We need a folding heavy-lift quadcopter for firms that fit drones out for delivery, fire fighting, inspection and rescue. They hang their own load gear under it, drive it to the site in a van, and want one person to open it there without tools. They already own the batteries and hook their loads on with a 6 mm DIN 766 chain link. The aircraft must let the load go in flight, on command, with the full weight on the link. It stands on grass and gravel, often with the load already under it, and it flies in rain.

Our customers compare prices closely. We are a small drone maker with machining, sheet work, composites and electronics assembly to hand. Suppliers nearby do mouldings, castings, forgings, extrusions, springs, rubber, printing and coatings.

| Need | Target or limit |
|---|---|
| Load on the link | 22 kg |
| Rotor axes, across the diagonal | 1400 mm, the customers' size class |
| Battery, given | 14 cells, 51.8 V, 18 Ah; 196 x 260 x 111 mm; 6.5 kg |
| Electrical power, hovering with 22 kg | 6 kW |
| Hover with 22 kg, a fifth of the charge left | at least 6 min |
| Mass with battery, without load | at most 23 kg |
| Height, standing | at most 700 mm |
| Folded, seen from above | within 850 x 850 mm |
| Free room under it for the load | 340 mm wide, 240 mm high |
| Weather | rain; no water in the electronics |
| Volume | 300 a year |
| Factory cost without battery | about 2,800 euros |

## Design

**What four rotors must lift**

With its battery the aircraft weighs about 21.5 kg: 21.0 kg for its pieces, worked out from their volumes and listed weights, and 0.5 kg that I allow for the leads. With 22 kg on the link that is 43.5 kg, or 427 N: 107 N a rotor in hover. For gusts and climbing I want far more in hand, so each drive is chosen for 260 N at full speed. That peak sizes the arms. At a fold 365 mm from the rotor it bends the joint upward with 260 N x 0.365 m = 95 N m.

**Propellers as large as the diagonal allows**

On a 1400 mm diagonal, neighbouring rotors stand 990 mm apart. Hover power falls as the disc grows. With 868 mm propellers the tips pass 122 mm apart, and the ideal power is about 0.92 kW a rotor. A 760 mm propeller would leave more room, but needs 868/760, or 14 % more power, and takes the hover further past the 6 kW limit.

A real propeller of this size needs about 4.8 N m at 2710 rpm, or 1.37 kW. Four take 5.5 kW at the shafts and about 6.4 kW from the battery: 124 A.

**A motor without gears**

A bought outrunner set, 96 x 20 mm at the stator and 100 rpm/V, is rated at 5.2 N m and peaks at 11.5 N m. At 51.8 V it would idle at 5180 rpm, so 4200 rpm at full thrust is within reach. It drives the hub directly.

We make its base and bell from turned aluminium. Two 6001 bearings carry a 12 mm shaft, and the air gap is 0.5 mm. Air enters through windows under the windings and leaves through vents in the bell's rim.

**Blades that fold**

Each blade pivots on a 6 mm shoulder screw, 43 mm from the rotor's axis, between the hub and a 4 mm plate. I estimate its pull at 2.4 kN at 4200 rpm, which shears the screw at two places with 2400/(2 x 28) = 43 MPa.

Carbon blades laid up by hand would be lighter. At 2,400 blades a year the cost aim decides for PA6-GF30, moulded round a bronze bush. The weaker material gets a root of 28 x 10 mm. Its stress from pull and thrust together, and its fatigue when damp, must be worked out before release. Four flutes core it out from below, since a solid root would void in the mould.

**Folding into the square**

Open, the frame measures about 1100 mm over the motors. Folding the arms by 90 degrees would leave the rotors 543 mm from the centre, almost 1.2 m over the pods. At 135 degrees each arm lies along a side of the body with its axis 295 mm out. The widest place is then the trailing edge of a folded blade: 2 x (295 + 43 + 31) = 738 mm.

The pin stands vertical, 34 mm from the tube's axis. Disc springs press the fork on friction washers with 1300 N. That gives 5.2 N m, so an arm stays where it is put. The aluminium fork hardly gives, so the washers are ground to fit it without play; how well they hold as they wear is to be tested.

**Closing the fold**

A screwed collar round the joint would be strong, but gives no sign whether it is tight. I use a hinged aluminium jaw opposite the pin. It slides over a lug on each hinge half and wedges them together. Its flanks lean 4 degrees, which is below the friction angle, so the load can't push it off. A spring leaf hooks over a steel dowel as a second lock.

The hinge halves are milled from 6061-T6 aluminium, bored to size and bonded to the tubes. I estimate 69 MPa at the lug's root under full thrust, and 98 MPa at a proof load of 135 N m, 1.4 times as much. PA6-GF30 mouldings would be cheaper and weigh half as much, but damp nylon bears only 110 MPa. The aluminium bears 240 MPa, so here the cost aim yields, with eight halves in each aircraft. A load test must confirm that.

**Arms and body**

The arms are bought carbon tubes, 40 x 37 mm. The hardest place is the outer root bolt, 554 mm from the rotor: 260 N x 554 mm = 144 N m. The tube with both bolt holes taken out has a section modulus of about 1340 mm3, which gives 107 MPa nominal. The edges of the holes see several times that, so I still need the drilled tube's strength from its maker, and a load test of the root.

Two plates with milled tube clamps would need no mould, but also many machined parts and separate walls against rain. One PA6-GF30 moulding gives four sockets, the walls and a dry well for the electronics. Each socket grips 66 mm of tube and sees 6 x 148 N m/(40 x 66^2) = 5.1 MPa at its ends. The mould asks for 0.8 degrees of draft and even walls: 3.4 mm outside, 3 mm in the mid deck, 2.6 mm in the ribs.

**Battery under the body, load under the battery**

A battery on top of the body would allow shorter legs, but it would cover the satellite receiver and would have to come off before the canopy. It therefore lies in a cradle under the body, and the load hangs below it on the centreline. It lies flat, since on edge it would add 85 mm to a height limited to 700 mm.

Two ladders of 20 mm aluminium tube carry body and cradle. They splay by 20 degrees, so the load has room between them. Twelve identical moulded tees join the tubes. That needs one mould and no welding fixture.

**Letting go of 22 kg**

A 6 mm steel pin crosses the chain link in an acetal guide. Dry friction may hold it with 165 N. The servo's crank is 7 mm long, and the slant of its link makes that 7.16 mm at most, so it needs 165 N x 7.16 mm = 1.18 N m. The servo is rated at 1.2 N m and stalls at 3.5 N m. The crank swings 150 degrees and draws the pin 2 x 7 x sin 75 = 13.5 mm, which clears the chain link's slot by almost 0.9 mm. A swing of 130 degrees would clear it by less than 0.1 mm.

**Leads and water**

Power goes from a keyed anti-spark plug to one distribution board, and on through a plug for each arm. The controller holds the total current to 250 A, which the main plug bears continuously. A limit of 280 A would allow only short climbs, and 250 A leaves about 93 % of its thrust. The leads cross the fold in a 13 mm conduit, and their slack is coiled in the outer tube. Foam seals lie under the canopy and above the lower cover. Leads enter through rubber grommets, and a membrane vent lets the barometer breathe.

**Building and mending it**

Each arm is built aside with its motor, then slid into its socket and held by two bolts. The board comes up with the lower cover. Ladders and cradle follow, then deck, canopy and propellers. The battery goes in last, over a low lip, and is strapped down. An arm comes off with its two root bolts, once canopy and deck are off and its plugs are pulled.

**Check against the brief**

- Load of 22 kg: hover needs 4.8 N m of 5.2 N m rated, but 4.8 x 45/43.5 = 5.0 N m if the parachute brings the aircraft to 23 kg. Whether the motors stay cool enough at that is to be tested; folds, blades and release are still to be load-tested.
- Diagonal: met, 1400 mm.
- Battery: met; it fits the cradle with 1.2 mm between its band and each end stop.
- Hover power: missed, at about 6.4 kW. To be tested. Each kilogram that the parachute adds costs another 1.5 x 6.4/43.5 = 0.22 kW: may the hover take more than 6 kW?
- Hover time: 18 Ah x 0.8/124 A = 7.0 min, or 7.0 x (43.5/45)^1.5 = 6.6 min if the parachute brings the aircraft to 23 kg. Met on paper, but too short for long trips with the full load.
- Mass: about 21.5 kg without the parachute; to be weighed. The parachute may add 1.5 kg at most, so the limit of 23 kg isn't shown to be kept until one is chosen.
- Height: met, 624.5 mm over the blade bolts. The canopy's crown stands at 603 mm, so a parachute on it may be 97 mm high at most; whether one fits is to be checked.
- Folded: met, 738 x 720 mm. Levers, catches and blades all work by hand.
- Room for the load: met, 274 mm high under the servo, and 384 mm wide between the legs at 240 mm.
- Grass and gravel: not shown. It stands on two 480 mm skids, 570 mm apart; how far they sink, and what a hard landing does to legs and tees, is still to be worked out.
- Rain: to be tested. I doubt the nylon washers under the canopy screws most; if they leak, rubber-faced ones must replace them.
- Volume: the moulds suit 300 a year.
- Cost: not costed; parts, moulds and labour have to be priced against the 2,800 euros first. Moulded body and blades, the shared tee and stock tube serve it; the parachute and the aluminium hinge halves work against it.

A weak spot that stays open:

- The servo has less than 2 % in hand at its rating, and the friction is an estimate, so the release under 22 kg is to be tested. If the pin needs more than 167 N, a stronger servo must go in.

**What could still drop the aircraft and its load**

Besides the hover power, one need is missed, and it holds up the aircraft's release: the model that follows has no parachute.

- The loss of one rotor brings the aircraft down, so the arms have no fuses that could stop one. It needs a parachute for its full mass, load included; the lowest height at which that helps is to be tested. Still to be worked out are a parachute within 1.5 kg and 97 mm of height, a fixing that takes its pull into the body and not the canopy, a place that leaves the satellite receiver its view, and a trigger that stops the rotors first.

design.py (build123d, millimetres) builds the pieces and their assembly, and ends with product, the parts list, where each made piece names the folder of its shop programs. Its other words: bodies: what moves as one, the first standing still; joins: how the copies of a body hold; joints: a tree, each at 0 in the pose drawn; stops: copies that meet at the end of a range; loops: pins that close a linkage; cables: drawn only; order: each copy with the way it comes from, and how far; show: about six seconds of the product at work; limbs: a latch, tab or flap that bends as part of its piece; carries: the load of its use; yearly: how many are made in a year; spec: the ratings, loads, sizes and flows of such a product; drives: what moves each axis; tools: tool points with their payload; balances: it walks, flies, swims or balances. Part 1 of 4:

FILE: design.py
"""Folding heavy-lift quadcopter, 1400 mm wheelbase. The nose points to -y; arms count anticlockwise from the rear right."""

import functools
import math

from build123d import *


def tan(degrees):
    return math.tan(math.radians(degrees))


# Layout. Heights of body, arms and pods count from the plane of the arm axes.
ARM_Z = 522
ARM_ANGLES = (45, 135, 225, 315)
ROTOR_R = 700
HINGE_R = 335
TUBE_D, TUBE_BORE = 40, 37
SOCKET_D, BOND_D = 40.1, 40.2  # for a bolted tube; for a bonded one, with its glue line
DRAFT = 0.8
CLEAR = {2: 2.4, 3: 3.4, 4: 4.5, 5: 5.5}  # clearance holes
PITCH = {2: 0.4, 3: 0.5, 4: 0.7, 5: 0.8}
PRESS_HOLE = 2.98  # reamed, for a 3 mm dowel
HEX_KEY = {3: 2.5, 4: 3, 5: 4}
INSERT_L = {3: 6, 4: 8}  # heat-set inserts, in holes of d + 1

# Canopy
NOSE, TAIL, ARM_FACE, SHOULDER, WAIST = 180, 174, 167, 141, 127
CANOPY_WALL, CANOPY_DRAFT = 2.4, 1.5
CANOPY_CORNER, CANOPY_CREASE = 1.5, 1.2  # radii of its inside corners, and between dome and brows
CANOPY_RIM = [(60, 18), (92, 27), (143, 28), (173, -1)]  # lower edge: distance from the waist, height
DOME_ROWS = [(-196, 29, 92, 0), (-150, 50, 104, 0.4), (-100, 68, 113, 0.8), (-50, 78, 115, 1), (0, 81, 115, 1),
             (50, 78, 115, 1), (100, 68, 113, 1), (150, 49, 106, 0.6), (190, 31, 98, 0.1)]  # y, crown, half width, depth of the flutes
DOME_FOOT = 22
DOME_SHAPE = [(0.17, 0.01, 1.8), (0.36, 0.02, 5.2), (0.63, 0.03, 0), (0.76, 0.19, 0), (0.88, 0.54, 0)]  # share of the width, share of the fall, flute
DOME_KNOTS = [-145, -114, -90, -73, -42, -20, 0, 20, 42, 73, 90, 114, 145]
BROW_X, BROW_Y, BROW_Z, BROW_SADDLE, BROW_END, BROW_SLOPE = 70, 91, 52.5, 45.5, 31, 0.16
CANOPY_SCREWS = [(s * 47, y) for y in (-155, 150) for s in (-1, 1)]
CANOPY_SEAT, CANOPY_WELL = 35, 8.2
CANOPY_SLOT = 4.4  # the screws' slots point at the middle: canopy and body shrink apart by up to 1 mm over the diagonal
SEAL_WASHER = {3: (7, 3.2, 0.5), 4: (9, 4.3, 0.8)}  # nylon, under screws that pass into the dry room

# Centre body
BODY_INSET, BODY_WALL, BODY_TOP, BODY_BOTTOM = 3.8, 3.4, 31, -38
MID_DECK, RIB, RIB_TOP = 3, 2.6, 20
POCKET_CORNER, POCKET_FLOOR_R, SOCKET_BLEND = 1.7, 1.5, 2  # radii between walls, ribs and bosses; at the mid deck; round the sockets
WELL, WELL_FACE = 86, 92
SOCKET_OD, SOCKET_FLOOR, SOCKET_MOUTH, SOCKET_THROAT = 48, 96, 166, 30
ROOT_BOLTS, ROOT_BOSS_TOP, ROOT_BOSS_BOTTOM = (112, 146), 26, -30
ARM_SPACER, SPACER_HOLE = (6, 4.4, 39.5), 6.1  # outside, bore, length; it is bonded through both walls of the tube
BOSS_D = {3: 8.4, 4: 9.8}
RIB_X, RIB_Y = 24, 130
DECK_Z, DECK_T, DECK_REACH, DECK_HALF = 27, 2, 138, 40
DECK_SCREWS = [(s * RIB_X, t * 106) for s in (-1, 1) for t in (-1, 1)]
SEAL_H, SEAL_W, SEAL_SEAT = 3, 2.8, 1  # foam, squeezed to 2 by the skirt of the canopy
PANEL_W, PANEL_TOP, PANEL_DEEP = 56, -9, 1.5
FACET, FACET_DEEP = [(36, BODY_BOTTOM), (52, BODY_BOTTOM), (51.5, -8), (36.5, -20)], 0.7  # beside the nose panel
COLLAR_D, COLLAR_T, COLLAR_SEAT, COLLAR_LIP = 48, 2.5, 43.6, 4
COVER_T, GASKET_T, GASKET_GAP, GASKET_W = 3, 3, 2, 5
GASKET_INSET = (GASKET_W - BODY_WALL) / 2  # it lies under the wall of the well, inside all screws
COVER_Z = BODY_BOTTOM - COVER_T
COVER_SCREWS = [(s * RIB_X, y) for y in (-160, 155) for s in (-1, 1)] + [(s * 106, 0) for s in (-1, 1)]
CAMERA_SCREWS = [(s * 7, -RIB_Y) for s in (-1, 1)]
BOARD_HALF, BOARD_CORNER, BOARD_T, BOARD_Z = 62, 14, 2, -31
BOARD_SCREWS = [(s * 56, t * 22) for s in (-1, 1) for t in (-1, 1)]
POWER_INLET, LEAD_PITCH = (-42, 0), 9.6
BREATHER_AT, BREATHER = (42, 0), (10, 6, 15)  # hole, bore, cap
POWER_GROMMET, SMALL_GROMMET, THROAT_GROMMET = (25, 20, 30), (12, 8, 16), (SOCKET_THROAT, 24, 36)  # hole, bore, flange
GROMMET_FLANGE, GROMMET_SKIN, BATTERY_LEAD_D, ARM_LEAD_D, THIN_LEAD_D, THIN_LEAD_X, GROMMET_SLIT = 2, 1, 8.5, 5, 3, 1.8, 0.1
LEAD_HOLES = [(0, -74), (0, 74)]
ARM_SOCKET_R, XT90_PITCH, XT90_HOLE, INLET_HOLE = 50, 10.9, 5, 6
THROAT_LEADS = [(XT90_PITCH / 2, 7, ARM_LEAD_D), (-XT90_PITCH / 2, 7, ARM_LEAD_D), (-2, -8, THIN_LEAD_D)]  # across, up, diameter
SEAL_INSET = BODY_INSET + (BODY_TOP - SEAL_H) * tan(DRAFT) + SEAL_SEAT
COVER_INSET = BODY_INSET - BODY_BOTTOM * tan(DRAFT)
CANOPY_BOSS_TOP = CANOPY_SEAT + CANOPY_WALL - 2
DECK_SLOTS, DECK_SLOT = [(0, -62), (0, 62)], (44, 14)

# Fold joint, from its butt face outward; the pin lies on the -y side and the latch on the +y side
SLEEVE_D, SLEEVE_L, FLANGE_D, FLANGE_T = 46.5, 72, 50, 4.5
SPIGOT_D, SPIGOT_TIP, SPIGOT_L, THROAT_D = 40, 38.4, 6, 33.5
SLEEVE_BOLTS, SLEEVE_FLAT, SLEEVE_PAD = (-56, -26), 22, 24.4
PIVOT_Y, PIVOT_D, KNUCKLE_D, BUSH_OD, BUSH_PROUD, BUSH_L = -34, 6, 16, 8, 0.7, 10
KNUCKLE_H, FORK_TOP, FORK_D, FORK_ROOT = 14, 22.5, 14, 38
FRICTION_WASHER = (FORK_D, BUSH_OD + 0.2, 1)
FORK_Z = KNUCKLE_H + FRICTION_WASHER[2]
DISC_D, DISC_BORE, DISC_T, DISC_CONE = 12.5, 6.2, 0.7, 0.075  # DIN 2093 A as fitted, its free cone is 0.3; two nested give 1300 N
DISC_WASHER, HINGE_WASHER = (12, 6.4, 1.6), (15, 5.3, 1.2)
DISC_PAIR = 2 * DISC_T + DISC_CONE
DISC_Z = -FORK_TOP - DISC_WASHER[2] - DISC_PAIR  # where the two pairs meet, rim to rim
FOLD, HORN = 135, 13
BARREL_D, NECK_D, BARREL_START, BARREL_END, NOSE_D, NOSE_START, BARREL_L, BARREL_FLOOR = 50, 48.4, 13, 53, 46, 68, 80, 10
RIVETS, RIVET_D, RIVET_HOLE, RIVET_GRIP = (30, 46), 4.8, 4.9, 6.8  # under the barrel
LUG_Y, LUG_TOP, LUG_BOTTOM, LUG_T, LUG_MIDDLE, WEDGE = 31, 6, -22.5, 7, 25, 4  # the lugs' backs and the jaw's flanks are a self-locking wedge
LUG_SWEEP, LUG_SWEEP_BACK = 5, 0.6  # radius by which the wall sweeps up to a lug, and how far inside the lug that arc would end
SLEEVE_ROOT, NECK_ROOT = 3.5, 2  # radii between the sweep and the lug's back, under the jaw
COLLAR_W, COLLAR_LEAN = 5.8, 0.6  # the flange round the sleeve
LATCH_PIVOT, LATCH_EYE, LATCH_BORE, LATCH_PIN_L, LATCH_SWING, FIN_H = (25.5, 21), 4.5, 3.15, 24, 90, 9.5
JAW_HALF, JAW_WEB, JAW_CLEAR, JAW_BOTTOM, JAW_TAKE_UP, JAW_BITE = 12, 5, 28, LUG_BOTTOM - 0.5, 1.5, 0.02  # it goes deeper as the lugs wear
JAW_TOE = 17  # its cheeks follow the lugs' roots in under the tube
JAW_FLOOR = LUG_Y + JAW_TAKE_UP
JAW_BACK = JAW_FLOOR + JAW_WEB
LEVER_T, LEVER_W, LEVER_KNEE, LEVER_BEND, LEVER_TAIL, LEVER_SCREWS = 3, 18, -21.5, 83, 19, (15, -12)
KEEPER_AT, KEEPER_D, KEEPER_L, KEEPER_END = (-LUG_T / 2, LUG_MIDDLE), 4, 18, -27.6
CATCH_T, CATCH_HEEL, CATCH_ROOT, CATCH_BAR, CATCH_BEND_R, CATCH_RAMP, CATCH_TAB, CATCH_LIFT = 0.5, 15, 6, 2.5, 2, 35, 6, 7
CATCH_SCREWS, CATCH_SLOT, CATCH_WINDOW = [(9.5, s * 4.5) for s in (-1, 1)], 6.4, (9, 5)  # slotted, to be set to its lash with the wedge tight
CATCH_LASH = 2  # the window passes the keeper by so much, and still snaps on when thick lugs stop the wedge early
CONDUIT_D, CONDUIT_END, BUNG_LIP, BUNG_SLIT = 13, 105, 2.5, 1
INNER_TUBE_END = HINGE_R - FLANGE_T
OUTER_TUBE_START = HINGE_R + BARREL_FLOOR
HINGE_PIN_HEAD, HINGE_PIN_HEAD_H, HINGE_PIN_THREAD, HINGE_PIN_RELIEF, HINGE_PIN_SLOT = 11, 3, 9.5, (3.8, 1.6), (1.5, 1.4)
HINGE_PIN_L = 49  # the shank ends inside the fork, so that the locknut sets the disc springs
LEVER_TOP, LEVER_R = LATCH_PIVOT[1] - 1, 3

# Pod, from the rotor axis; the arm comes from -x
CLAMP_START, CLAMP_END, CLAMP_HALF, CLAMP_TOP = -50, 42, 23, 25
WING_HALF, WING_T, WING_X = 34, 4.5, 26
EAR_START, EAR_END, EAR_T, EAR_BOTTOM, EAR_ROOT, EAR_R, SLIT = -44, 26, 6, -33, -22, 3.5, 2
PINCH_SCREWS, PINCH_Z = (-35, -18, 0, 17), -28
VENT_SLOTS, VENT_W, VENT_H, VENT_FLOOR = (-26, -2, 22), 7, 24, 15
MOTOR_SCREWS = [(s * 18, t * 29) for s in (-1, 1) for t in (-1, 1)]
HOOD_SCREW, LENS_TAP, LENS_SCREWS = (-43, 13), 8, [(s * 18.5, 17.5) for s in (-1, 1)]
LOCK_SCREWS, LOCK_HOLE = (-43, 10), 3.1  # they enter the tube from both sides, and set the rotor's axis upright
MOTOR_DOWELS, MOTOR_DOWEL_L, WING_SLOT, WING_SLOT_Y = [(26, 21), (-26, -21)], 10, (24, 6), 26.5
TUBE_END, ESC_HOLE_X, ESC_HOLE = 40, -148, (30, 16)  # the hole passes an XT90 plug
MOTOR_D, BASE_FOOT_D, BASE_LIP_D, BASE_TOP, BASE_FLOOR, BASE_RIM_D = 104, 96, 106, 40.5, 36, 100
DRUM_D, DRUM_SHOULDER_D, DRUM_TOP, TOWER_LIP_D = 66, 70, 61, 24
SPOKE_W, SPOKE_ROOM, INLET_ROOM, FOOT_RECESS, NOTCH_FLOOR, BASE_TAP = 4, (17.5, 30), (37, 46.5), 2, 27.5, 8.6
PHASE_SECTION, PHASE_JOINT, PHASE_PLUG_L, PHASE_PITCH, PHASE_PIN = (22, 9), -60, 12, 7, (5, 9)
STATOR_D, STATOR_Z, STATOR_H, SLOTS, POLES, AIR_GAP, MAGNET_T = 96, 41, 20, 36, 42, 0.5, 2
RING_TOP, RING_BORE = 63, 101
BELL_UNDER, BELL_TOP, BELL_CHAMFER, BELL_BOSS_D, HUB_Z = 64.5, 68, 1, 44, 78
BELL_ROOM_D = STATOR_D + 2 * AIR_GAP
BELL_VENTS, BELL_VENT_D, BELL_VENT_R, BELL_VENT_Z, BELL_VENT_H = 12, 20, 55, 63.5, 3  # round slots in the rim, which fling the air out
SHAFT_D, SHAFT_HEAD_D, SHAFT_HEAD_H = 12, 16, 3
BEARING_D, BEARING_W, BEARING_Z, INNER_RING_D = 28, 8, (31, 49), 17  # 6001
BEARING_SEAT, BEARING_PRELOAD = BEARING_D - 0.02, 0.03  # N7; the inner spacer is so much shorter than the outer
CLIP_GROOVE_D, CLIP_GROOVE_W, CLIP_T, RETAINER_T = 29.4, 1.3, 1.2, 2  # DIN 472
BELL_SPIGOT_Z = STATOR_Z + STATOR_H + 0.4
SHAFT_END, SHAFT_TAP = BEARING_Z[0] + 0.3, 15
RING_EDGE, INNER_RING_Z = 0.3, BEARING_Z[0] + BEARING_PRELOAD
SPACER_L = BEARING_Z[1] - BEARING_Z[0] - BEARING_W
RINGS = {"Inner spacer": (INNER_RING_D - 1, SHAFT_D + 0.1, SPACER_L - BEARING_PRELOAD), "Outer spacer": (BEARING_D - 0.1, BEARING_D - 4, SPACER_L),
         "Bell spacer": (INNER_RING_D - 1, SHAFT_D + 0.1, BELL_UNDER - BEARING_Z[1] - BEARING_W), "Shaft retainer": (INNER_RING_D - 1, CLEAR[5], RETAINER_T)}  # outside, bore, length
CLIP_LUG, CLIP_WIDTH, CLIP_HOLE, CLIP_GAP = 4.8, 2.9, 2, 5.4
HUB_T, HUB_GAP, HUB_PLATE_T, HUB_R, HUB_END_R, HUB_PCD, BLADE_PIVOT = 5, 11, 4, 18.5, 14, 31, 43
HUB_H = HUB_T + HUB_GAP + HUB_PLATE_T
HUB_BLOCK, BLADE_BOLT_D, BLADE_BUSH_D = 57, 6, 10
NUT_WASHER = (12, 6.4, 1.6)  # passes the shoulder of the bolt, so that the locknut sets the drag of the blade
BLADE_WASHER = (26, 6.2, 0.5)  # outside, bore, thickness; the pair takes the blade's flapping moment into the fork
HUB_WINDOW_X, HUB_WINDOW_D = 21, 10
HUB_SCREWS = [(s * HUB_PCD / 2 * math.sqrt(0.5), t * HUB_PCD / 2 * math.sqrt(0.5)) for s in (-1, 1) for t in (-1, 1)]
BLADE_Z = HUB_Z + HUB_T + HUB_GAP / 2
ROOT_T = HUB_GAP - 2 * BLADE_WASHER[2]
ROOT_R, ROOT_L, BLADE_LAND, BLADE_SWING, BLADE_DRAFT = 14, 22, 0.9, 92, 3
BLADE_ROWS = [(ROOT_L, ROOT_R, -ROOT_R, 0, 0, ROOT_T, ROOT_T), (30, 15, -16, 1, -1.5, 9.6, 7.4), (44, 17.5, -22.5, 4, -7, 7.6, 3), (60, 20, -29, 5.5, -13.5, 5.6, BLADE_LAND),
              (80, 22, -31, 6, -15, 4.9, BLADE_LAND), (120, 22, -30, 6, -13, 4.3, BLADE_LAND), (180, 21, -27, 6.5, -9.5, 4, BLADE_LAND),
              (250, 18, -22, 7, -4.5, 3.4, BLADE_LAND), (320, 14, -16, 7, 0.5, 2.6, BLADE_LAND), (365, 10, -11, 7, 3.5, 1.9, BLADE_LAND),
              (383, 8, -8, 7, 4.6, 1.5, BLADE_LAND), (391, 6, -3, 7, 5.7, 1.2, BLADE_LAND)]  # span, leading and trailing edge across and up, thickness, edge land
BLADE_KNOTS = [0, 0.1, 0.32, 0.56, 0.8, 1]
FLUTE_W, FLUTE_SKIN, FLUTE_START = 2, 4, 8  # flutes core out the blade's root and neck from below
FLUTE_R, FLUTE_Y = (BLADE_BUSH_D / 2 + ROOT_R) / 2, 3.2  # the outer pair and the inner pair, from the middle
FLUTE_KNEE, FLUTE_END, FLUTE_FAN = BLADE_ROWS[2][0], 75, 1.1  # they fan out with the neck, and run out beyond it
FLUTES = [(FLUTE_R, 3, -0.5), (FLUTE_Y, 1.5, -3), (-FLUTE_Y, -1, -5.5), (-FLUTE_R, -3.5, -8)]  # across; height of the crown at the knee and at the end
HOOD_START, HOOD_END, HOOD_HALF, HOOD_FOOT, HOOD_EAVES, HOOD_TOP, HOOD_BEVEL, HOOD_WALL = -173, -68, 25.4, 6, 43, 50, 7, 2
TONGUE_END, TONGUE_EAVES, TONGUE_TOP, CHEEK_END, CHEEK_TOP, SADDLE_L = -53, 24, 39, -38, 20, 7
ESC_SIZE, ESC_Z = (94, 40, 15), 23
ESC_TOP = ESC_Z + ESC_SIZE[2]
HOOD_CORNER, SADDLE_ROOT = 1.2, 1  # radii of its inside corners
HOOD_GAP, FINS, FIN_PITCH, FIN_T = 56, 10, 5.6, 2  # the controller's fins stand through the hood, in the rotor's wash
ESC_X = (HOOD_START + HOOD_END) / 2
ESC_SCREWS = [(ESC_X + s * 38, t * 13) for s in (-1, 1) for t in (-1, 1)]
LENS_D, LENS_TIP_D, LENS_L, LENS_WALL, LENS_RIBS, LENS_RIB_D = 40, 37, 23, 2, 10, 46
LENS_RIB_W, LENS_RIB_TOP = 2.8, 18.5
LENS_CORNER = 1  # radius of its inside corners
LAMP_D, LAMP_T = 39.6, 2

# Landing gear. A ladder's own z runs up its legs from the skid's axis
LEG_D, LEG_WALL, LEG_SPLAY, LEG_Y = 20, 1.5, 20, 67
SKID_X, SKID_Z, SKID_L = 285, 13.5, 480
RUNGS = (130, 371)
TEE_D, TEE_BORE, TEE_RUN, TEE_BRANCH, TEE_FLOOR, TEE_BOLT, TEE_FLAT = 24.8, 20.2, 34, 32, 12.5, 23, 12.5
CAP_L, CAP_BORE, CAP_NECK_D, CAP_END = 58, 19, 23, 5
SPLAY_SIN, SPLAY_COS = math.sin(math.radians(LEG_SPLAY)), math.cos(math.radians(LEG_SPLAY))
LEG_REACH = (ARM_Z + COVER_Z - SKID_Z) / SPLAY_COS
LEG_TOP_X = SKID_X - LEG_REACH * SPLAY_SIN
FOOT_L, FOOT_FLOOR, FOOT_BOLT, FOOT_T, FOOT_X, FOOT_HALF, FOOT_SCREW_Y = 42, 10, 31, 4.4, (-23, 14.5), 23, 17.5
FOOT_BLEND = 1.2  # radius at the roots of sleeve and gusset
FOOT_SCREWS = [(x, s * FOOT_SCREW_Y) for x in (-17, 5) for s in (-1, 1)]
LEG_SCREWS = [(s * (LEG_TOP_X + x), t * LEG_Y + y) for s in (1, -1) for t in (1, -1) for x, y in FOOT_SCREWS]
HOLDER_AT, HOLDER_L, HOLDER_OUT, HOLDER_DEEP, PLUG_SIZE = 428, 34, 21.5, 24, (17, 37)
LEG_TUBES = {"Leg": (TEE_FLOOR, LEG_REACH - FOOT_FLOOR, (TEE_BOLT, *RUNGS, LEG_REACH - FOOT_BOLT)),
             "Rung": (TEE_FLOOR - LEG_Y, LEG_Y - TEE_FLOOR, (TEE_BOLT - LEG_Y, LEG_Y - TEE_BOLT)),
             "Skid": (-SKID_L / 2, SKID_L / 2, (-LEG_Y, LEG_Y))}  # from, to, cross holes
CROSS_HOLE = 3.2  # the bolts are pins in shear: their locknuts take 0.4 N m, which the tubes bear
FOOT_AXIS = Rot(0, -LEG_SPLAY, 0)
HOLDER_EAR_X, HOLDER_EAR_Y, HOLDER_SLIT, HOLDER_PLAY = -17, 4.8, 1.6, 0.3
PLUG_PINS, PLUG_PIN_D, PLUG_L, PLUG_KEY, SHROUD_T, SHROUD_L = (-8.5, 8.5), 8, 26, (5, 2), 1.4, 15

# Battery, tray and payload plate; heights from the floor
BATTERY_SIZE, BATTERY_Z, BATTERY_R = (196, 260, 111), 324, 12
BAND_W, BAND_PROUD, LID_SEAM = 16, 0.8, 103
GLAND_Z, GLAND_L, CHARGER_SIZE, CHARGER_AT = 92, 10, (17, 36, 12), (-117, 0, 369)
STRAP_Y, STRAP_W, STRAP_T = 88, 25, 1.5
TRAY_SIZE, TRAY_T, TRAY_R, TRAY_SCREWS = (170, 236), 3, 10, (-70, 0, 70)
CUSHION = (160, 20, 1)
BAR_Y = LEG_Y - TEE_BOLT / 2
BAR_T, BAR_BOTTOM, BAR_TIP, BAR_TIP_TOP, BAR_TIP_H, BAR_PEAK, BAR_KNEE = 10, 308, 151, 344, 12, 352, 9.5
BAR_EDGE = 0.3  # chamfer round both faces
HANGER_X, HANGER_TOP, HANGER_L, HANGER_SCREW = 131, 369, 34, 141
HANGER_FACE = (SKID_X - RUNGS[1] * SPLAY_SIN - TEE_FLAT * SPLAY_COS, SKID_Z + RUNGS[1] * SPLAY_COS - TEE_FLAT * SPLAY_SIN)  # where the tee's bolts enter
HANGER_TAP, HANGER_DROP_TAP = 12, 13
TRAY_TOP = BATTERY_Z - CUSHION[2]
BAR_TOP = TRAY_TOP - TRAY_T
TRAY_HOLES = [(x, s * BAR_Y) for x in TRAY_SCREWS for s in (-1, 1)]
SINK_D = 6.8  # ISO 10642 M3
TRAY_SLOTS, TRAY_SLOT = [(x, y) for x in (-60, -30, 30, 60) for y in (-88, 0, 88)], (40, 14)  # none in the middle: the tray roofs the release
STOP_T, STOP_W, STOP_HEEL, STOP_FACE, STOP_H = 3, 20, 102, BATTERY_SIZE[1] / 2 + 2, 11  # lips at both ends of the battery
STOP_SCREWS = [(s * 5, 110) for s in (-1, 1)]
STOP_HOLES = [(t * x, t * y) for t in (1, -1) for x, y in STOP_SCREWS]
PLATE_Z, PLATE_T, PLATE_X, PLATE_HALF = 304, 4, (-46, 82), 62
PLATE_SCREWS = [(s * 36, t * BAR_Y) for s in (-1, 1) for t in (-1, 1)]
GUIDE_X, GUIDE_HALF, GUIDE_H, HANGER_SLOT = (-16, 22), 17, 12, (8.5, 22)  # takes a 6 mm DIN 766 link, pushed up against the tray
GUIDE_SCREWS = [(x, s * 11) for x in (-10.5, 15) for s in (-1, 1)]
PIN_D, PIN_HEAD_D, PIN_Z, PIN_TIP, PIN_NECK, PIN_EYE, PIN_END = 6, 8, 6.5, -8.4, 22.5, 33, 37
LINK_L, LINK_W, LINK_T, CRANK_R, CRANK_SWING = 24, 8, 2, 7, 75
CRANK_BUSH, CRANK_FLANGE = (4.5, 4.8), (7, 2.5)  # diameter, length
SERVO_AT = (PIN_EYE + LINK_L + CRANK_R * math.sin(math.radians(CRANK_SWING)), CRANK_R * math.cos(math.radians(CRANK_SWING)))
SERVO_CASE, SERVO_AXIS, SERVO_EAR_T = (40.4, 20), 10.1, 2.5  # low-profile servo, standard mounting; its long end lies toward the tail
SERVO_HOLES = [(x, s * 5) for x in (-34.85, 14.65) for s in (-1, 1)]
PLATE_WINDOWS, PLATE_WINDOW = [(-20, 36), (-20, -36), (45, -32)], (36, 18)
SERVO_SCREWS = [(SERVO_AT[0] + y, SERVO_AT[1] - x) for x, y in SERVO_HOLES]
FORK_GAP, FORK_DEEP, LINK_HOLES = 2.5, 9, (3.1, CRANK_BUSH[0] + 0.1)
SERVO_UP, SERVO_DOWN, SERVO_COLLAR, SERVO_EARS, SERVO_SPACER = 10, 16, 11.6, 54.5, (6, 3.2, 7)
SPLINE_D, SPLINE_TEETH, SPLINE_TOP, SPLINE_TAP, ARM_UNDER, ARM_TOP, HORN_D, HORN_T = 5.9, 25, 15.4, 4.8, 12.2, 16.4, 20, 2.5

# Camera, avionics and plugs
CAMERA_SIZE, CAMERA_Z, BRACKET_T, BRACKET_W, BRACKET_Y = (40, 18, 18), -67, 2, 24, -119
BRACKET_FOOT, BRACKET_DROP = 17, COVER_Z - CAMERA_Z + 7
CONTROLLER_SIZE, PAD_T = (48, 72, 16), 3
MODULE_SIZE, MODULE_AT = (34, 46, 15), (0, 112)
RADIO_SIZE, RADIO_AT = (42, 60, 18), (60, 0)
ANTENNA_SIZE, WAIST_ANTENNA, TAIL_ANTENNA, COAX_D = (40, 10, 0.8), (110, 25), (0, 156), 1.4
RECEIVER_SIZE, RECEIVER_AT = (38, 13), (0, -116)
BEACON_SIZE, BEACON_AT = (26, 26, 8), (0, 128)
XT90_SIZE, XT90_PLUG_H, XH_H = (10.2, 21, 15), 12, 7
PLUG_GRIP = 0.03  # a plug is this much larger than its socket

BASE = (Align.CENTER, Align.CENTER, Align.MIN)
HANG = (Align.CENTER, Align.CENTER, Align.MAX)
AFT = (Align.MIN, Align.CENTER, Align.CENTER)


def turned(x, y, degrees):
    a = math.radians(degrees)
    return x * math.cos(a) - y * math.sin(a), x * math.sin(a) + y * math.cos(a)


def inset(points, by):
    """An anticlockwise outline with every edge moved inward."""
    moved = []
    for before, here, after in zip(points[-1:] + points[:-1], points, points[1:] + points[:1]):
        a, b = (Vector(*here) - Vector(*before)).normalized(), (Vector(*after) - Vector(*here)).normalized()
        way = Vector(-a.Y - b.Y, a.X + b.X) * (by / (1 + a.dot(b)))
        moved.append((here[0] + way.X, here[1] + way.Y))
    return moved


def oblong(x0, x1, y0, y1):
    return [(x0, y0), (x1, y0), (x1, y1), (x0, y1)]


def elevation(start, end, levels):
    """A drafted block seen from the side: both its ends at each (height, inset)."""
    return [(end - by, z) for z, by in levels] + [(start + by, z) for z, by in reversed(levels)]


def tapered(points, levels, plane=Plane.XY):
    """A drafted block: the outline at each (height, inset)."""
    with BuildPart() as block:
        for height, by in levels:
            with BuildSketch(plane.offset(height)):
                Polygon(*inset(points, by), align=None)
        loft(ruled=True)
    return block.part


def waisted(points, bottom, top, draft=DRAFT):
    """A wall or rib that is widest at the parting, z = 0; with a negative draft, a pocket that is narrowest there."""
    return tapered(points, [(z, abs(z) * tan(draft)) for z in sorted({bottom, 0, top})])


def lathed(points, axis=Axis.Z):
    """A round body from (radius, place along the axis) points."""
    with BuildPart() as body:
        with BuildSketch(Plane.XZ):
            Polygon(*(points if axis == Axis.Z else [(x, r) for r, x in points]), align=None)
        revolve(axis=axis)
    return body.part


def post(d, bottom, top, draft=DRAFT):
    """A round boss that is widest at the parting, z = 0."""
    return lathed([(0, bottom), *((d / 2 - abs(z) * tan(draft), z) for z in sorted({bottom, 0, top})), (0, top)])


def rod(d, start, end):
    """A plain round bar or hole between two points."""
    start, end = Vector(start), Vector(end)
    return Solid.make_cylinder(d / 2, (end - start).length, Plane(start, z_dir=end - start))


def seams(faces, others):
    """The edges in which some faces meet others."""
    theirs = others.edges()
    return [edge for edge in faces.edges() if edge in theirs]


# ---------------------------------------------------------------- canopy and body

def plan(by=0):
    """The canopy's outline from above: nose, four arm faces, two waists, tail."""
    corner = ARM_FACE * math.sqrt(2)
    right = [(corner - NOSE, -NOSE), (SHOULDER, SHOULDER - corner), (WAIST, 0), (SHOULDER, corner - SHOULDER), (corner - TAIL, TAIL)]
    return inset(right + [(-x, y) for x, y in reversed(right)], by)


def octagon(half, face):
    cut = face * math.sqrt(2) - half
    return [turned(half, s * cut, a) for a in (0, 90, 180, 270) for s in (-1, 1)]


def dome(wall):
    """The fluted crown, lofted from nose to tail, `wall` under its skin."""
    with BuildPart() as crown:
        for y, top, half, flute in DOME_ROWS:
            top -= wall * math.hypot(1, y / 370)
            half, foot = half - wall, DOME_FOOT - wall
            side = [(half * w, top - (top - foot) * fall - flute * deep) for w, fall, deep in DOME_SHAPE] + [(half, foot)]
            with BuildSketch(Plane.XZ.offset(-y)):
                with BuildLine():
                    add(Edge.make_spline([Vector(-x, z) for x, z in reversed(side)] + [Vector(0, top)] + [Vector(x, z) for x, z in side], parameters=DOME_KNOTS))
                    Polyline((half, foot), (half, -20), (-half, -20), (-half, foot))
                make_face()
        loft()
    return crown.part


@functools.cache
def canopy_form(wall):
    """The canopy as a solid, `wall` under its skin: the dome and two faceted brows, inside the drafted skirt."""
    ridge = [(-NOSE - 10, BROW_END), (-BROW_Y, BROW_Z), (0, BROW_SADDLE), (BROW_Y, BROW_Z), (NOSE + 10, BROW_END)]
    with BuildPart() as form:
        with BuildSketch(Plane.YZ.offset(BROW_X)):
            Polygon((-NOSE - 10, -30), (NOSE + 10, -30), *[(y, z - 1.04 * wall) for y, z in reversed(ridge)], align=None)
        extrude(amount=SHOULDER - BROW_X + 10, dir=(1, 0, -BROW_SLOPE))
        mirror(about=Plane.YZ)
        add(dome(wall))
        add(tapered(plan(wall), [(z, z * tan(CANOPY_DRAFT)) for z in (-10 - wall, 100)]), mode=Mode.INTERSECT)
    return form.part


def below_rim(lift=0):
    """All that lies under the canopy's lower edge."""
    line = [(y, z + lift) for y, z in CANOPY_RIM + [(400, CANOPY_RIM[-1][1])]]
    with BuildPart() as under:
        with BuildSketch(Plane.YZ):
            Polygon((-400, -100), (400, -100), *reversed(line), *[(-y, z) for y, z in line], align=None)
        extrude(amount=400, both=True)
    return under.part


def canopy_well(wall):
    """The sunk seat of a canopy screw, `wall` under its skin."""
    r, z = CANOPY_WELL / 2 + wall, CANOPY_SEAT + CANOPY_WALL - wall
    return lathed([(0, z), (r, z), (r + 0.5, z + 25), (0, z + 25)])


def make_canopy():
    with BuildPart() as room:
        add(canopy_form(CANOPY_WALL))
        skirt = room.faces().filter_by(lambda f: abs(f.normal_at().Z) < 0.05)
        fillet(skirt.edges().filter_by(lambda e: e.center().Z > 0), CANOPY_CORNER)
        with Locations(*CANOPY_SCREWS):
            add(canopy_well(2), mode=Mode.SUBTRACT)
        fillet(seams(room.faces().filter_by(GeomType.CONE), room.faces().filter_by(GeomType.BSPLINE)), CANOPY_CORNER)
    with BuildPart() as canopy:
        add(canopy_form(0))
        top = canopy.faces().filter_by(lambda f: f.normal_at().Z > 0.5)
        fillet(seams(top.filter_by(GeomType.BSPLINE), top.filter_by(GeomType.PLANE)), CANOPY_CREASE)
        add(room.part, mode=Mode.SUBTRACT)
        add(below_rim(), mode=Mode.SUBTRACT)
        with Locations(*CANOPY_SCREWS):
            add(canopy_well(0), mode=Mode.SUBTRACT)
        with BuildSketch(Plane.XY.offset(CANOPY_SEAT)):
            for x, y in CANOPY_SCREWS:
                with Locations((x, y)):
                    SlotOverall(CANOPY_SLOT, CLEAR[3], rotation=math.degrees(math.atan2(y, x)))
        extrude(amount=CANOPY_WALL, mode=Mode.SUBTRACT)
    return canopy.part


def make_canopy_seal():
    with BuildPart() as seal:
        with BuildSketch() as outline:
            Polygon(*plan(SEAL_INSET - SEAL_W), align=None)
            fillet(outline.vertices(), SEAL_W)  # to follow the canopy's round corners
            Polygon(*plan(SEAL_INSET), align=None, mode=Mode.SUBTRACT)
        extrude(amount=SEAL_H)
    return seal.part


def body_ribs():
    """Rib outlines from above, each from one wall, socket or boss into the next."""
    lines = []
    for s in (-1, 1):
        lines += [((s * RIB_X, -WELL - 1), (s * RIB_X, BODY_INSET + 2 - NOSE)), ((s * RIB_X, WELL + 1), (s * RIB_X, TAIL - BODY_INSET - 2))]
        lines += [((-100, s * RIB_Y), (100, s * RIB_Y)), ((s * (WELL + 1), 0), (s * (WAIST - BODY_INSET - 2), 0))]
    for t in (-1, 1):
        for s in (-1, 1):
            lines += [((s * (WELL - 4), t * (LEG_Y - FOOT_SCREW_Y)), (s * 129, t * (LEG_Y - FOOT_SCREW_Y)))]
            lines += [((s * (LEG_TOP_X + x), t * (LEG_Y - FOOT_SCREW_Y)), (s * (LEG_TOP_X + x), t * (LEG_Y + FOOT_SCREW_Y))) for x, _ in FOOT_SCREWS[::2]]
    return [oblong(min(a[0], b[0]) - RIB / 2 * (a[0] == b[0]), max(a[0], b[0]) + RIB / 2 * (a[0] == b[0]),
                   min(a[1], b[1]) - RIB / 2 * (a[1] == b[1]), max(a[1], b[1]) + RIB / 2 * (a[1] == b[1])) for a, b in lines]


def socket_bore(d):
    """The inside of an arm socket along x: throat for the cables, seat for the tube, recess for the collar."""
    return lathed([(0, WELL_FACE - 5), (SOCKET_THROAT / 2, WELL_FACE - 5), (SOCKET_THROAT / 2 + 0.15, SOCKET_FLOOR), (d[0] / 2, SOCKET_FLOOR), (d[1] / 2, SOCKET_MOUTH - COLLAR_LIP),
                   (COLLAR_SEAT / 2, SOCKET_MOUTH - COLLAR_LIP), (COLLAR_SEAT / 2 + 0.1, SOCKET_MOUTH + 1), (0, SOCKET_MOUTH + 1)], Axis.X)


def insert_hole(d, mouth):
    """A seat for a heat-set insert, and a drafted core from there to the mid deck."""
    seat, floor = mouth - math.copysign(INSERT_L[d] + 0.5, mouth), math.copysign(MID_DECK / 2, mouth)
    return lathed([(0, mouth), (d / 2 + 0.5, mouth), (d / 2 + 0.5, seat), (d / 2 + 0.3, seat), (d / 2 + 0.3 - abs(seat - floor) * tan(0.6), floor), (0, floor)])


def body_rooms(start, end, ribs=(), bosses=()):
    """The drafted rooms between outer wall, well, ribs and bosses, from `start` to `end`. Their upright corners are round, and so are their floors between ribs."""
    with BuildSketch(Plane.XY.offset(start)) as cells:
        Polygon(*plan(BODY_INSET + BODY_WALL), align=None)
        Polygon(*inset(octagon(WELL, WELL_FACE), -BODY_WALL), align=None, mode=Mode.SUBTRACT)
        for rib in ribs:
            Polygon(*rib, align=None, mode=Mode.SUBTRACT)
        for d, p in bosses:
            with Locations(p):
                Circle(BOSS_D[d] / 2, mode=Mode.SUBTRACT)
        offset(amount=-POCKET_CORNER)
        offset(amount=POCKET_CORNER)
    rooms = []
    for cell in cells.sketch.faces():
        with BuildPart(mode=Mode.PRIVATE) as room:
            extrude(cell, amount=end - start, dir=(0, 0, 1))
            draft(room.faces().filter_by(lambda f: abs(f.normal_at().Z) < 0.1), Plane.XY if end > 0 else -Plane.XY, -DRAFT)
            if ribs:
                fillet(room.edges().filter_by_position(Axis.Z, start - 0.1, start + 0.1), POCKET_FLOOR_R)
        rooms.append(room.part)
    return rooms


def arm_socket_shell():
    """An arm socket along x with the bosses of its cross bolts, blended into the well, the outer wall and the mid deck."""
    inner, outer, half = WELL_FACE + BODY_WALL, ARM_FACE - BODY_INSET - BODY_WALL, SOCKET_OD / 2 + SOCKET_BLEND + 0.5
    lean, foot = half * tan(DRAFT), MID_DECK / 2 * tan(DRAFT)
    side = [(inner - 1.5, half), (inner - lean, half), (inner - foot, MID_DECK / 2), (outer + foot, MID_DECK / 2), (outer + lean, half), (outer + 1.5, half)]
    with BuildPart() as shell:
        with BuildSketch(Plane.XZ):
            Polygon(*[(x, -z) for x, z in side], *reversed(side), align=None)
        extrude(amount=half, both=True)
        add(rod(SOCKET_OD, (inner - 1.5, 0, 0), (SOCKET_MOUTH, 0, 0)))
        fillet(shell.faces().filter_by(GeomType.CYLINDER).edges().filter_by(lambda e: inner - 1 < e.center().X < outer + 1), SOCKET_BLEND)
        with Locations(*[(r, 0) for r in ROOT_BOLTS]):
            add(post(BOSS_D[4] + 0.4, ROOT_BOSS_BOTTOM, ROOT_BOSS_TOP))
        fillet(seams(shell.faces().filter_by(GeomType.CONE), shell.faces().filter_by(GeomType.CYLINDER)), POCKET_FLOOR_R)
    return shell.part


def make_centre_body(bore=(SOCKET_D, SOCKET_D)):
    well = octagon(WELL, WELL_FACE)
    arms = [Rot(0, 0, a) for a in ARM_ANGLES]
    under = [(3, p) for p in COVER_SCREWS + CAMERA_SCREWS] + [(4, p) for p in LEG_SCREWS]
    over = [(DECK_Z, p) for p in DECK_SCREWS] + [(CANOPY_BOSS_TOP, p) for p in CANOPY_SCREWS]
    tall_ribs = [rib for rib in body_ribs() if rib[1][0] - rib[0][0] > RIB + 1 or abs(rib[0][0]) < 50]  # the others stand only under the mid deck
    with BuildPart() as body:
        # outside, with the rebate for the canopy's seal and the nose panel
        add(waisted(plan(BODY_INSET), BODY_BOTTOM, BODY_TOP - SEAL_H))
        add(tapered(plan(SEAL_INSET), [(BODY_TOP - SEAL_H, 0), (BODY_TOP, 0.04)]))
        with BuildPart(mode=Mode.SUBTRACT):
            with BuildSketch(Plane.XZ.offset(NOSE - 8)):
                Polygon((-PANEL_W / 2 - 0.6, BODY_BOTTOM), (PANEL_W / 2 + 0.6, BODY_BOTTOM), (PANEL_W / 2, PANEL_TOP - 2), (-PANEL_W / 2, PANEL_TOP - 2), align=None)
                with Locations((0, PANEL_TOP - 1)):
                    with GridLocations(11, 0, 5, 1):
                        Rectangle(6, 2)
            extrude(amount=8)
            add(waisted(plan(BODY_INSET + PANEL_DEEP), BODY_BOTTOM - 1, 1), mode=Mode.SUBTRACT)
        with BuildPart(mode=Mode.SUBTRACT):
            with BuildSketch(Plane.XZ.offset(NOSE - 8)):
                Polygon(*FACET, align=None)
                mirror(about=Plane.YZ)
            extrude(amount=8)
            add(waisted(plan(BODY_INSET + FACET_DEEP), BODY_BOTTOM - 1, 1), mode=Mode.SUBTRACT)
        # well, and room for the cover's gasket under its wall
        add([waisted(well, BODY_BOTTOM - 1, DECK_Z + 1, -DRAFT), tapered(inset(well, -BODY_WALL - 1), [(DECK_Z, 0), (BODY_TOP + 1, 0)]),
             tapered(inset(well, GASKET_INSET - GASKET_W - 0.5), [(BODY_BOTTOM, 0), (BODY_BOTTOM + GASKET_GAP, 0.1)])], mode=Mode.SUBTRACT)
        # pockets from both sides leave the mid deck, the ribs and the bosses
        add(body_rooms(RIB_TOP, BODY_TOP + 1), mode=Mode.SUBTRACT)
        add(body_rooms(MID_DECK / 2, RIB_TOP, tall_ribs, [(3, p) for _, p in over]) + body_rooms(-MID_DECK / 2, BODY_BOTTOM - 1, body_ribs(), under), mode=Mode.SUBTRACT)
        # the upper bosses rise past the ribs; all are cored for their inserts
        add([Pos(*p, RIB_TOP) * post(BOSS_D[3] - 2 * RIB_TOP * tan(DRAFT), 0, top - RIB_TOP, 0.6) for top, p in over])
        add([Pos(*p) * insert_hole(d, BODY_BOTTOM) for d, p in under] + [Pos(*p) * insert_hole(3, top) for top, p in over], mode=Mode.SUBTRACT)
        # arm sockets with their cross bolts
        shell = arm_socket_shell()
        add([arm * shell for arm in arms])
        hole = lathed([(0, ROOT_BOSS_BOTTOM), (2.5, ROOT_BOSS_BOTTOM), (2.5, ROOT_BOSS_BOTTOM + INSERT_L[4]), (CLEAR[4] / 2, ROOT_BOSS_BOTTOM + INSERT_L[4]), (CLEAR[4] / 2, ROOT_BOSS_TOP), (0, ROOT_BOSS_TOP)])
        add([arm * socket_bore(bore) for arm in arms] + [arm * Pos(r, 0) * hole for arm in arms for r in ROOT_BOLTS], mode=Mode.SUBTRACT)
    return body.part


def make_root_collar():
    with BuildPart() as collar:
        add(lathed([(TUBE_D / 2 - 0.45, -COLLAR_LIP), (COLLAR_SEAT / 2 + 0.1, -COLLAR_LIP), (COLLAR_SEAT / 2 + 0.2, 0), (COLLAR_D / 2, 0), (COLLAR_D / 2, COLLAR_T), (TUBE_D / 2 - 0.45, COLLAR_T)]))
        fillet(collar.edges().group_by(Axis.Z)[-1].sort_by(SortBy.RADIUS)[-1], 1.5)
    return collar.part

def make_cover_gasket():
    with BuildPart() as gasket:
        with BuildSketch():
            Polygon(*inset(octagon(WELL, WELL_FACE), GASKET_INSET - GASKET_W), align=None)
            Polygon(*inset(octagon(WELL, WELL_FACE), GASKET_INSET), align=None, mode=Mode.SUBTRACT)
        extrude(amount=GASKET_T)
    return gasket.part


def make_lower_cover():
    with BuildPart() as cover:
        add(tapered(plan(COVER_INSET), [(COVER_Z, COVER_T * tan(DRAFT)), (BODY_BOTTOM, 0)]))
        with Locations(*[(*p, BODY_BOTTOM) for p in BOARD_SCREWS]):
            add(post(BOSS_D[3], 0, BOARD_Z - BODY_BOTTOM))
            Cylinder(2, BOARD_Z - BODY_BOTTOM, align=BASE, mode=Mode.SUBTRACT)
        with BuildSketch(Plane.XY.offset(COVER_Z)):
            for places, d in ((COVER_SCREWS + CAMERA_SCREWS, CLEAR[3]), (LEG_SCREWS, CLEAR[4]), ([POWER_INLET], POWER_GROMMET[0]), (LEAD_HOLES, SMALL_GROMMET[0]), ([BREATHER_AT], BREATHER[0])):
                with Locations(*places):
                    Circle(d / 2)
        extrude(amount=COVER_T, mode=Mode.SUBTRACT)
    return cover.part


def deck_outline():
    cut = (WELL_FACE + BODY_WALL) * math.sqrt(2)
    side = [(DECK_HALF, -DECK_REACH), (DECK_HALF, DECK_HALF - cut), (WELL + BODY_WALL, WELL + BODY_WALL - cut)]
    side += [(x, -y) for x, y in reversed(side)]
    with BuildSketch() as outline:
        Polygon(*side, *[(-x, -y) for x, y in side], align=None)
        fillet(outline.vertices(), 6)
    return outline.sketch


def make_equipment_deck():
    with BuildPart() as deck:
        with BuildSketch():
            add(deck_outline())
            with Locations(*DECK_SLOTS):
                SlotOverall(*DECK_SLOT, mode=Mode.SUBTRACT)
            with Locations(*DECK_SCREWS):
                Circle(CLEAR[3] / 2, mode=Mode.SUBTRACT)
        extrude(amount=DECK_T)
    return deck.part


def board_outline():
    return octagon(BOARD_HALF, (2 * BOARD_HALF - BOARD_CORNER) / math.sqrt(2))


def make_distribution_board():
    with BuildPart() as board:
        with BuildSketch():
            Polygon(*board_outline(), align=None)
            with Locations(*BOARD_SCREWS):
                Circle(1.6, mode=Mode.SUBTRACT)
            with Locations(*[turned(ARM_SOCKET_R, s * XT90_PITCH / 2, a) for a in ARM_ANGLES for s in (-1, 1)]):
                Circle(XT90_HOLE / 2, mode=Mode.SUBTRACT)
            with Locations(*[(POWER_INLET[0], s * LEAD_PITCH / 2) for s in (-1, 1)]):
                Circle(INLET_HOLE / 2, mode=Mode.SUBTRACT)
        extrude(amount=BOARD_T)
    return board.part


def make_camera_bracket():
    """Its foot lies under z = 0 and runs forward; the stem hangs at y = 0."""
    with BuildPart() as bracket:
        with BuildSketch(Plane.YZ) as side:
            Polygon((-BRACKET_FOOT, 0), (-BRACKET_FOOT, -BRACKET_T), (0, -BRACKET_T), (0, -BRACKET_DROP), (BRACKET_T, -BRACKET_DROP), (BRACKET_T, 0), align=None)
            fillet(side.vertices().filter_by(lambda v: abs(v.X) < 0.01 and v.Y > -5), BRACKET_T)
            fillet(side.vertices().filter_by(lambda v: abs(v.X - BRACKET_T) < 0.01 and v.Y > -1), 2 * BRACKET_T)
        extrude(amount=BRACKET_W / 2, both=True)
        for x, y in CAMERA_SCREWS:
            add(rod(CLEAR[3], (x, y - BRACKET_Y, 0), (x, y - BRACKET_Y, -BRACKET_T)), mode=Mode.SUBTRACT)
            add(rod(CLEAR[3], (x, 0, CAMERA_Z - COVER_Z), (x, BRACKET_T, CAMERA_Z - COVER_Z)), mode=Mode.SUBTRACT)
    return bracket.part


# ---------------------------------------------------------------- arms and fold joints


def make_inner_tube():
    with BuildPart() as tube:
        add(rod(TUBE_D, (SOCKET_FLOOR, 0, 0), (INNER_TUBE_END, 0, 0)))
        add(rod(TUBE_BORE, (SOCKET_FLOOR, 0, 0), (INNER_TUBE_END, 0, 0)), mode=Mode.SUBTRACT)
        add([rod(SPACER_HOLE, (r, 0, -TUBE_D), (r, 0, TUBE_D)) for r in ROOT_BOLTS], mode=Mode.SUBTRACT)
        add([rod(SPACER_HOLE, (HINGE_R + x, -TUBE_D, 0), (HINGE_R + x, TUBE_D, 0)) for x in SLEEVE_BOLTS], mode=Mode.SUBTRACT)
    return tube.part


def make_arm_spacer():
    """Keeps a cross bolt from crushing the tube."""
    return ring(*ARM_SPACER)


def make_outer_tube():
    with BuildPart() as tube:
        add(rod(TUBE_D, (OUTER_TUBE_START, 0, 0), (ROTOR_R + TUBE_END, 0, 0)))
        add(rod(TUBE_BORE, (OUTER_TUBE_START, 0, 0), (ROTOR_R + TUBE_END, 0, 0)), mode=Mode.SUBTRACT)
        with BuildSketch():
            with Locations((ROTOR_R + ESC_HOLE_X, 0)):
                SlotOverall(*ESC_HOLE)
        extrude(amount=TUBE_D, mode=Mode.SUBTRACT)
        add([rod(RIVET_HOLE, (HINGE_R + x, 0, 0), (HINGE_R + x, 0, -TUBE_D)) for x in RIVETS], mode=Mode.SUBTRACT)
        add([rod(LOCK_HOLE, (ROTOR_R + x, -TUBE_D, 0), (ROTOR_R + x, TUBE_D, 0)) for x in LOCK_SCREWS], mode=Mode.SUBTRACT)
    return tube.part


def leaf(x0, x1, z0, z1, draft=0.6):
    """A layer on the pivot's side that thins away from the tube; it has its sizes where the eyes begin."""
    return tapered(oblong(x0, x1, z0, z1), [(h, (h + PIVOT_Y + FORK_D / 2 + 1) * tan(draft)) for h in (0, 50)], Plane.XZ)


def wedge_room(side, thick, lean):
    """A layer on the butt face that is `thick` at the middle of the lugs, and thins away from y = 0."""
    with BuildPart() as wedge:
        with BuildSketch():
            Polygon((0, -45), (0, 45), *[(side * (thick - (abs(y) - LUG_MIDDLE) * tan(lean)), y) for y in (45, 0, -45)], align=None)
        extrude(amount=45, both=True)
    return wedge.part


def latch_lug(side, wall_d, root):
    """It lies low on the joint, where the thrust pulls; two radii blend its back into the wall, and a bevel leads the jaw on."""
    tip = LUG_T - (LUG_Y - LUG_MIDDLE) * tan(WEDGE)
    with BuildPart() as lug:
        add(rod(wall_d, (0, 0, 0), (side * 20, 0, 0)))
        for thick, radius in (LUG_T - LUG_SWEEP_BACK, LUG_SWEEP), (LUG_T, root):
            with BuildSketch():
                Polygon((0, -45), (0, 45), *[(side * (thick - (y - LUG_MIDDLE) * tan(WEDGE)), y) for y in (45, -45)], align=None)
            extrude(amount=45, both=True)
            fillet([edge for face in lug.faces() for wire in face.inner_wires() for edge in wire.edges()], radius)
        with BuildSketch(Plane.YZ):
            Polygon((5, LUG_BOTTOM - 0.5), (LUG_Y, LUG_BOTTOM), (LUG_Y, LUG_TOP), (5, LUG_TOP + 0.5), align=None)
        extrude(amount=side * BARREL_START, mode=Mode.INTERSECT)
        add(tapered([(side * (tip + x), LUG_Y + y) for x, y in ((-0.7, 0), (0.7, -2.4), (0.7, 0))][::side], [(LUG_BOTTOM - 2, 0), (LUG_TOP + 2, 0)]), mode=Mode.SUBTRACT)
    return lug.part


def sleeve_bore(d):
    return lathed([(0, -SLEEVE_L), (d[1] / 2 + 0.6, -SLEEVE_L), (d[1] / 2, 0.6 - SLEEVE_L), (d[0] / 2, -FLANGE_T), (THROAT_D / 2, -FLANGE_T), (THROAT_D / 2 + 0.2, SPIGOT_L), (0, SPIGOT_L)], Axis.X)


def barrel_bore(d):
    return lathed([(0, 0), (SPIGOT_D / 2 + 0.15, 0), (SPIGOT_TIP / 2 + 0.1, SPIGOT_L + 0.5), (THROAT_D / 2 + 1.6, SPIGOT_L + 0.5), (THROAT_D / 2 + 0.5, SPIGOT_L + 1), (THROAT_D / 2 + 0.05, SPIGOT_L + 2), (THROAT_D / 2, BARREL_FLOOR), (d[0] / 2, BARREL_FLOOR),
                   (d[1] / 2, BARREL_L - 0.6), (d[1] / 2 + 0.6, BARREL_L), (0, BARREL_L)], Axis.X)


def latch_hole(start):
    return rod(LATCH_BORE, (start, *LATCH_PIVOT), (10, *LATCH_PIVOT))


def make_inner_hinge(bore=(BOND_D, BOND_D), pivot=PIVOT_D + 0.02, drilled=True):
    """The half on the inner tube: sleeve, spigot, fork, latch lug and latch eye."""
    eye_y, eye_z = LATCH_PIVOT
    with BuildPart() as half:
        add(lathed([(0, -SLEEVE_L), (SLEEVE_D / 2 - 0.8, -SLEEVE_L), (SLEEVE_D / 2, 1 - SLEEVE_L), (SLEEVE_D / 2, 0), (SPIGOT_D / 2, 0), (SPIGOT_TIP / 2, SPIGOT_L), (0, SPIGOT_L)], Axis.X))
        with BuildPart():  # flange with the latch's eye and the fin that stops the open latch
            with BuildSketch(Plane.YZ):
                Circle(FLANGE_D / 2)
                Polygon((0, 0), (LUG_Y, 0), (LUG_Y, LUG_TOP), (eye_y + LATCH_EYE - 0.2, eye_z), (eye_y, eye_z), (eye_y, eye_z + FIN_H), (0, eye_z + FIN_H + 0.5), align=None)
                with Locations(LATCH_PIVOT):
                    Circle(LATCH_EYE)
            extrude(amount=-10)
            add(wedge_room(-1, COLLAR_W, COLLAR_LEAN), mode=Mode.INTERSECT)
        add(latch_lug(-1, SLEEVE_D, SLEEVE_ROOT))
        with Locations(Plane.YZ * Pos(eye_y, eye_z)):
            Cone(LATCH_EYE, LATCH_EYE - 0.1, COLLAR_W, align=BASE)
        with BuildPart():  # fork
            with BuildSketch():
                Polygon((0, 0), (-FORK_ROOT, 0), (1.5 - FORK_ROOT, -18), (2 - FORK_D / 2, PIVOT_Y - 5), (0, PIVOT_Y), align=None)
            extrude(amount=30)
            add(leaf(-40, 20, FORK_Z, FORK_TOP), mode=Mode.INTERSECT)
            add(rod(FORK_D, (0, PIVOT_Y, FORK_Z), (0, PIVOT_Y, FORK_TOP)))
            mirror(about=Plane.XY)
        add(tapered(oblong(-HORN, -KNUCKLE_D / 2 - 0.8, -FORK_Z - 1, FORK_Z + 1), [(10, -0.25), (-PIVOT_Y, 0)], Plane.XZ))  # stop for the folded arm
        with Locations(*[(x, 0) for x in SLEEVE_BOLTS]):  # pads
            add(lathed([(0, -SLEEVE_PAD), (4, -SLEEVE_PAD), (7, 3 - SLEEVE_PAD), (7, SLEEVE_PAD - 3), (4, SLEEVE_PAD), (0, SLEEVE_PAD)]))
        with Locations(*[Plane((x, s * SLEEVE_FLAT, 0), z_dir=(0, s, 0)) for x in SLEEVE_BOLTS for s in (-1, 1)]):  # seats for head and nut
            Cone(5.4, 5.6, 3, align=BASE, mode=Mode.SUBTRACT)
        add(sleeve_bore(bore), mode=Mode.SUBTRACT)
        add([rod(4.2, (x, -30, 0), (x, 30, 0)) for x in SLEEVE_BOLTS], mode=Mode.SUBTRACT)
        add([latch_hole(-10), rod(pivot, (0, PIVOT_Y, -30), (0, PIVOT_Y, 30))], mode=Mode.SUBTRACT)
        if drilled:
            r, floor = KEEPER_D / 2 - 0.015, KEEPER_END + KEEPER_L + 0.5
            add(Pos(*KEEPER_AT) * lathed([(0, KEEPER_END), (r, KEEPER_END), (r, floor), (0, floor + r * tan(31))]), mode=Mode.SUBTRACT)
    return half.part


def make_outer_hinge(bore=(BOND_D, BOND_D), pivot=BUSH_OD - 0.03, drilled=True):
    """The half on the outer tube: barrel, knuckle with its horn, latch lug."""
    horn = turned(HORN, 0, FOLD - 180)
    with BuildPart() as half:
        add(lathed([(0, 0), (NECK_D / 2, 0), (NECK_D / 2, BARREL_START - 1.5), (BARREL_D / 2, BARREL_START), (BARREL_D / 2, BARREL_END), (NOSE_D / 2, NOSE_START),
                    (NOSE_D / 2, BARREL_L - 1), (NOSE_D / 2 - 0.8, BARREL_L), (0, BARREL_L)], Axis.X))
        add(latch_lug(1, NECK_D, NECK_ROOT))
        with BuildPart():
            with BuildSketch():
                Polygon((0, -10), (0, PIVOT_Y), (horn[0], PIVOT_Y + horn[1]), (26, -22), (26.5, -10), align=None)
            extrude(amount=20, both=True)
            add(leaf(-20, 40, -KNUCKLE_H, KNUCKLE_H), mode=Mode.INTERSECT)
        add(rod(KNUCKLE_D, (0, PIVOT_Y, -KNUCKLE_H), (0, PIVOT_Y, KNUCKLE_H)))
        add([barrel_bore(bore), rod(pivot, (0, PIVOT_Y, -30), (0, PIVOT_Y, 30))], mode=Mode.SUBTRACT)
        if drilled:
            add([rod(RIVET_HOLE, (x, 0, 0), (x, 0, -BARREL_D)) for x in RIVETS], mode=Mode.SUBTRACT)
    return half.part


def make_lead_bung():
    """A slit plug in the sleeve's throat, its lip under z = 0: it grips the leads' conduit, and its flared mouth is what that bends over."""
    r, grip, length = THROAT_D / 2, CONDUIT_D / 2 - 0.3, FLANGE_T + SPIGOT_L - 0.5
    with BuildPart() as bung:
        add(lathed([(grip, 0), (grip + 0.3, -BUNG_LIP), (r - 0.5, -BUNG_LIP), (r + 1.1, 0), (r + 0.35, 0), (r + 0.25, length), (grip + 6, length), (grip + 2.5, length - 2), (grip + 0.4, length - 5.5)]))
        Box(THROAT_D, BUNG_SLIT, 3 * length, align=AFT, mode=Mode.SUBTRACT)
    return bung.part


def hinge_pin_profile():
    """From the M5 end, which takes the locknut, to the head on z = 0."""
    r, head, end, neck = PIVOT_D / 2 - 0.02, HINGE_PIN_HEAD / 2, -HINGE_PIN_L - HINGE_PIN_THREAD, -HINGE_PIN_L - HINGE_PIN_RELIEF[1]
    return [(1.9, end), (2.5, end + 0.6), (2.5, neck), (HINGE_PIN_RELIEF[0] / 2, neck), (HINGE_PIN_RELIEF[0] / 2, -HINGE_PIN_L), (r - 0.2, -HINGE_PIN_L), (r, 0.2 - HINGE_PIN_L), (r, 0),
            (head, 0), (head, HINGE_PIN_HEAD_H - 0.5), (head - 0.5, HINGE_PIN_HEAD_H)]


def make_hinge_pin():
    with BuildPart() as pin:
        add(lathed([(0, -HINGE_PIN_L - HINGE_PIN_THREAD), *hinge_pin_profile(), (0, HINGE_PIN_HEAD_H)]))
        with Locations((0, 0, HINGE_PIN_HEAD_H)):
            Box(20, *HINGE_PIN_SLOT, align=HANG, mode=Mode.SUBTRACT)
    return pin.part


def jaw_outline():
    """The jaw's side, across the arm (y, z)."""
    eye_y, eye_z = LATCH_PIVOT
    with BuildSketch() as side:
        Polygon((JAW_TOE, JAW_BOTTOM), (JAW_BACK, JAW_BOTTOM), (JAW_BACK, eye_z), (eye_y - LATCH_EYE, eye_z), (eye_y - LATCH_EYE, 0), (JAW_TOE, 0), align=None)
        with Locations(LATCH_PIVOT):
            Circle(LATCH_EYE)
        Circle(JAW_CLEAR, mode=Mode.SUBTRACT)
        fillet(side.vertices().filter_by(lambda v: abs(v.X - eye_y - LATCH_EYE) < 0.01), 3.1)
    return side.sketch


def make_latch_jaw():
    """A tapered channel that swings down over the lugs of both hinge halves, and wedges them together."""
    flank = [(LUG_T - JAW_BITE - (y - LUG_MIDDLE) * tan(WEDGE), y) for y in (JAW_TOE - 1, JAW_FLOOR)]
    with BuildPart() as jaw:
        with BuildSketch(Plane.YZ):
            add(jaw_outline())
        extrude(amount=JAW_HALF, both=True)
        with BuildSketch():
            Polygon(*flank, *[(-x, y) for x, y in reversed(flank)], align=None)
        extrude(amount=40, both=True, mode=Mode.SUBTRACT)
        add(rod(PRESS_HOLE, (-20, *LATCH_PIVOT), (20, *LATCH_PIVOT)), mode=Mode.SUBTRACT)
        add([rod(3, (0, JAW_FLOOR, z), (0, JAW_BACK, z)) for z in LEVER_SCREWS], mode=Mode.SUBTRACT)
    return jaw.part


def tail_plane():
    """The underside of the lever's tail: x runs out along it from the knee, z up through it."""
    up = Vector(0, *turned(1, 0, LEVER_BEND))
    return Plane(Vector(0, JAW_BACK + 2 * LEVER_T, LEVER_KNEE) - up * 2 * LEVER_T, x_dir=(0, *turned(0, -1, LEVER_BEND)), z_dir=up)
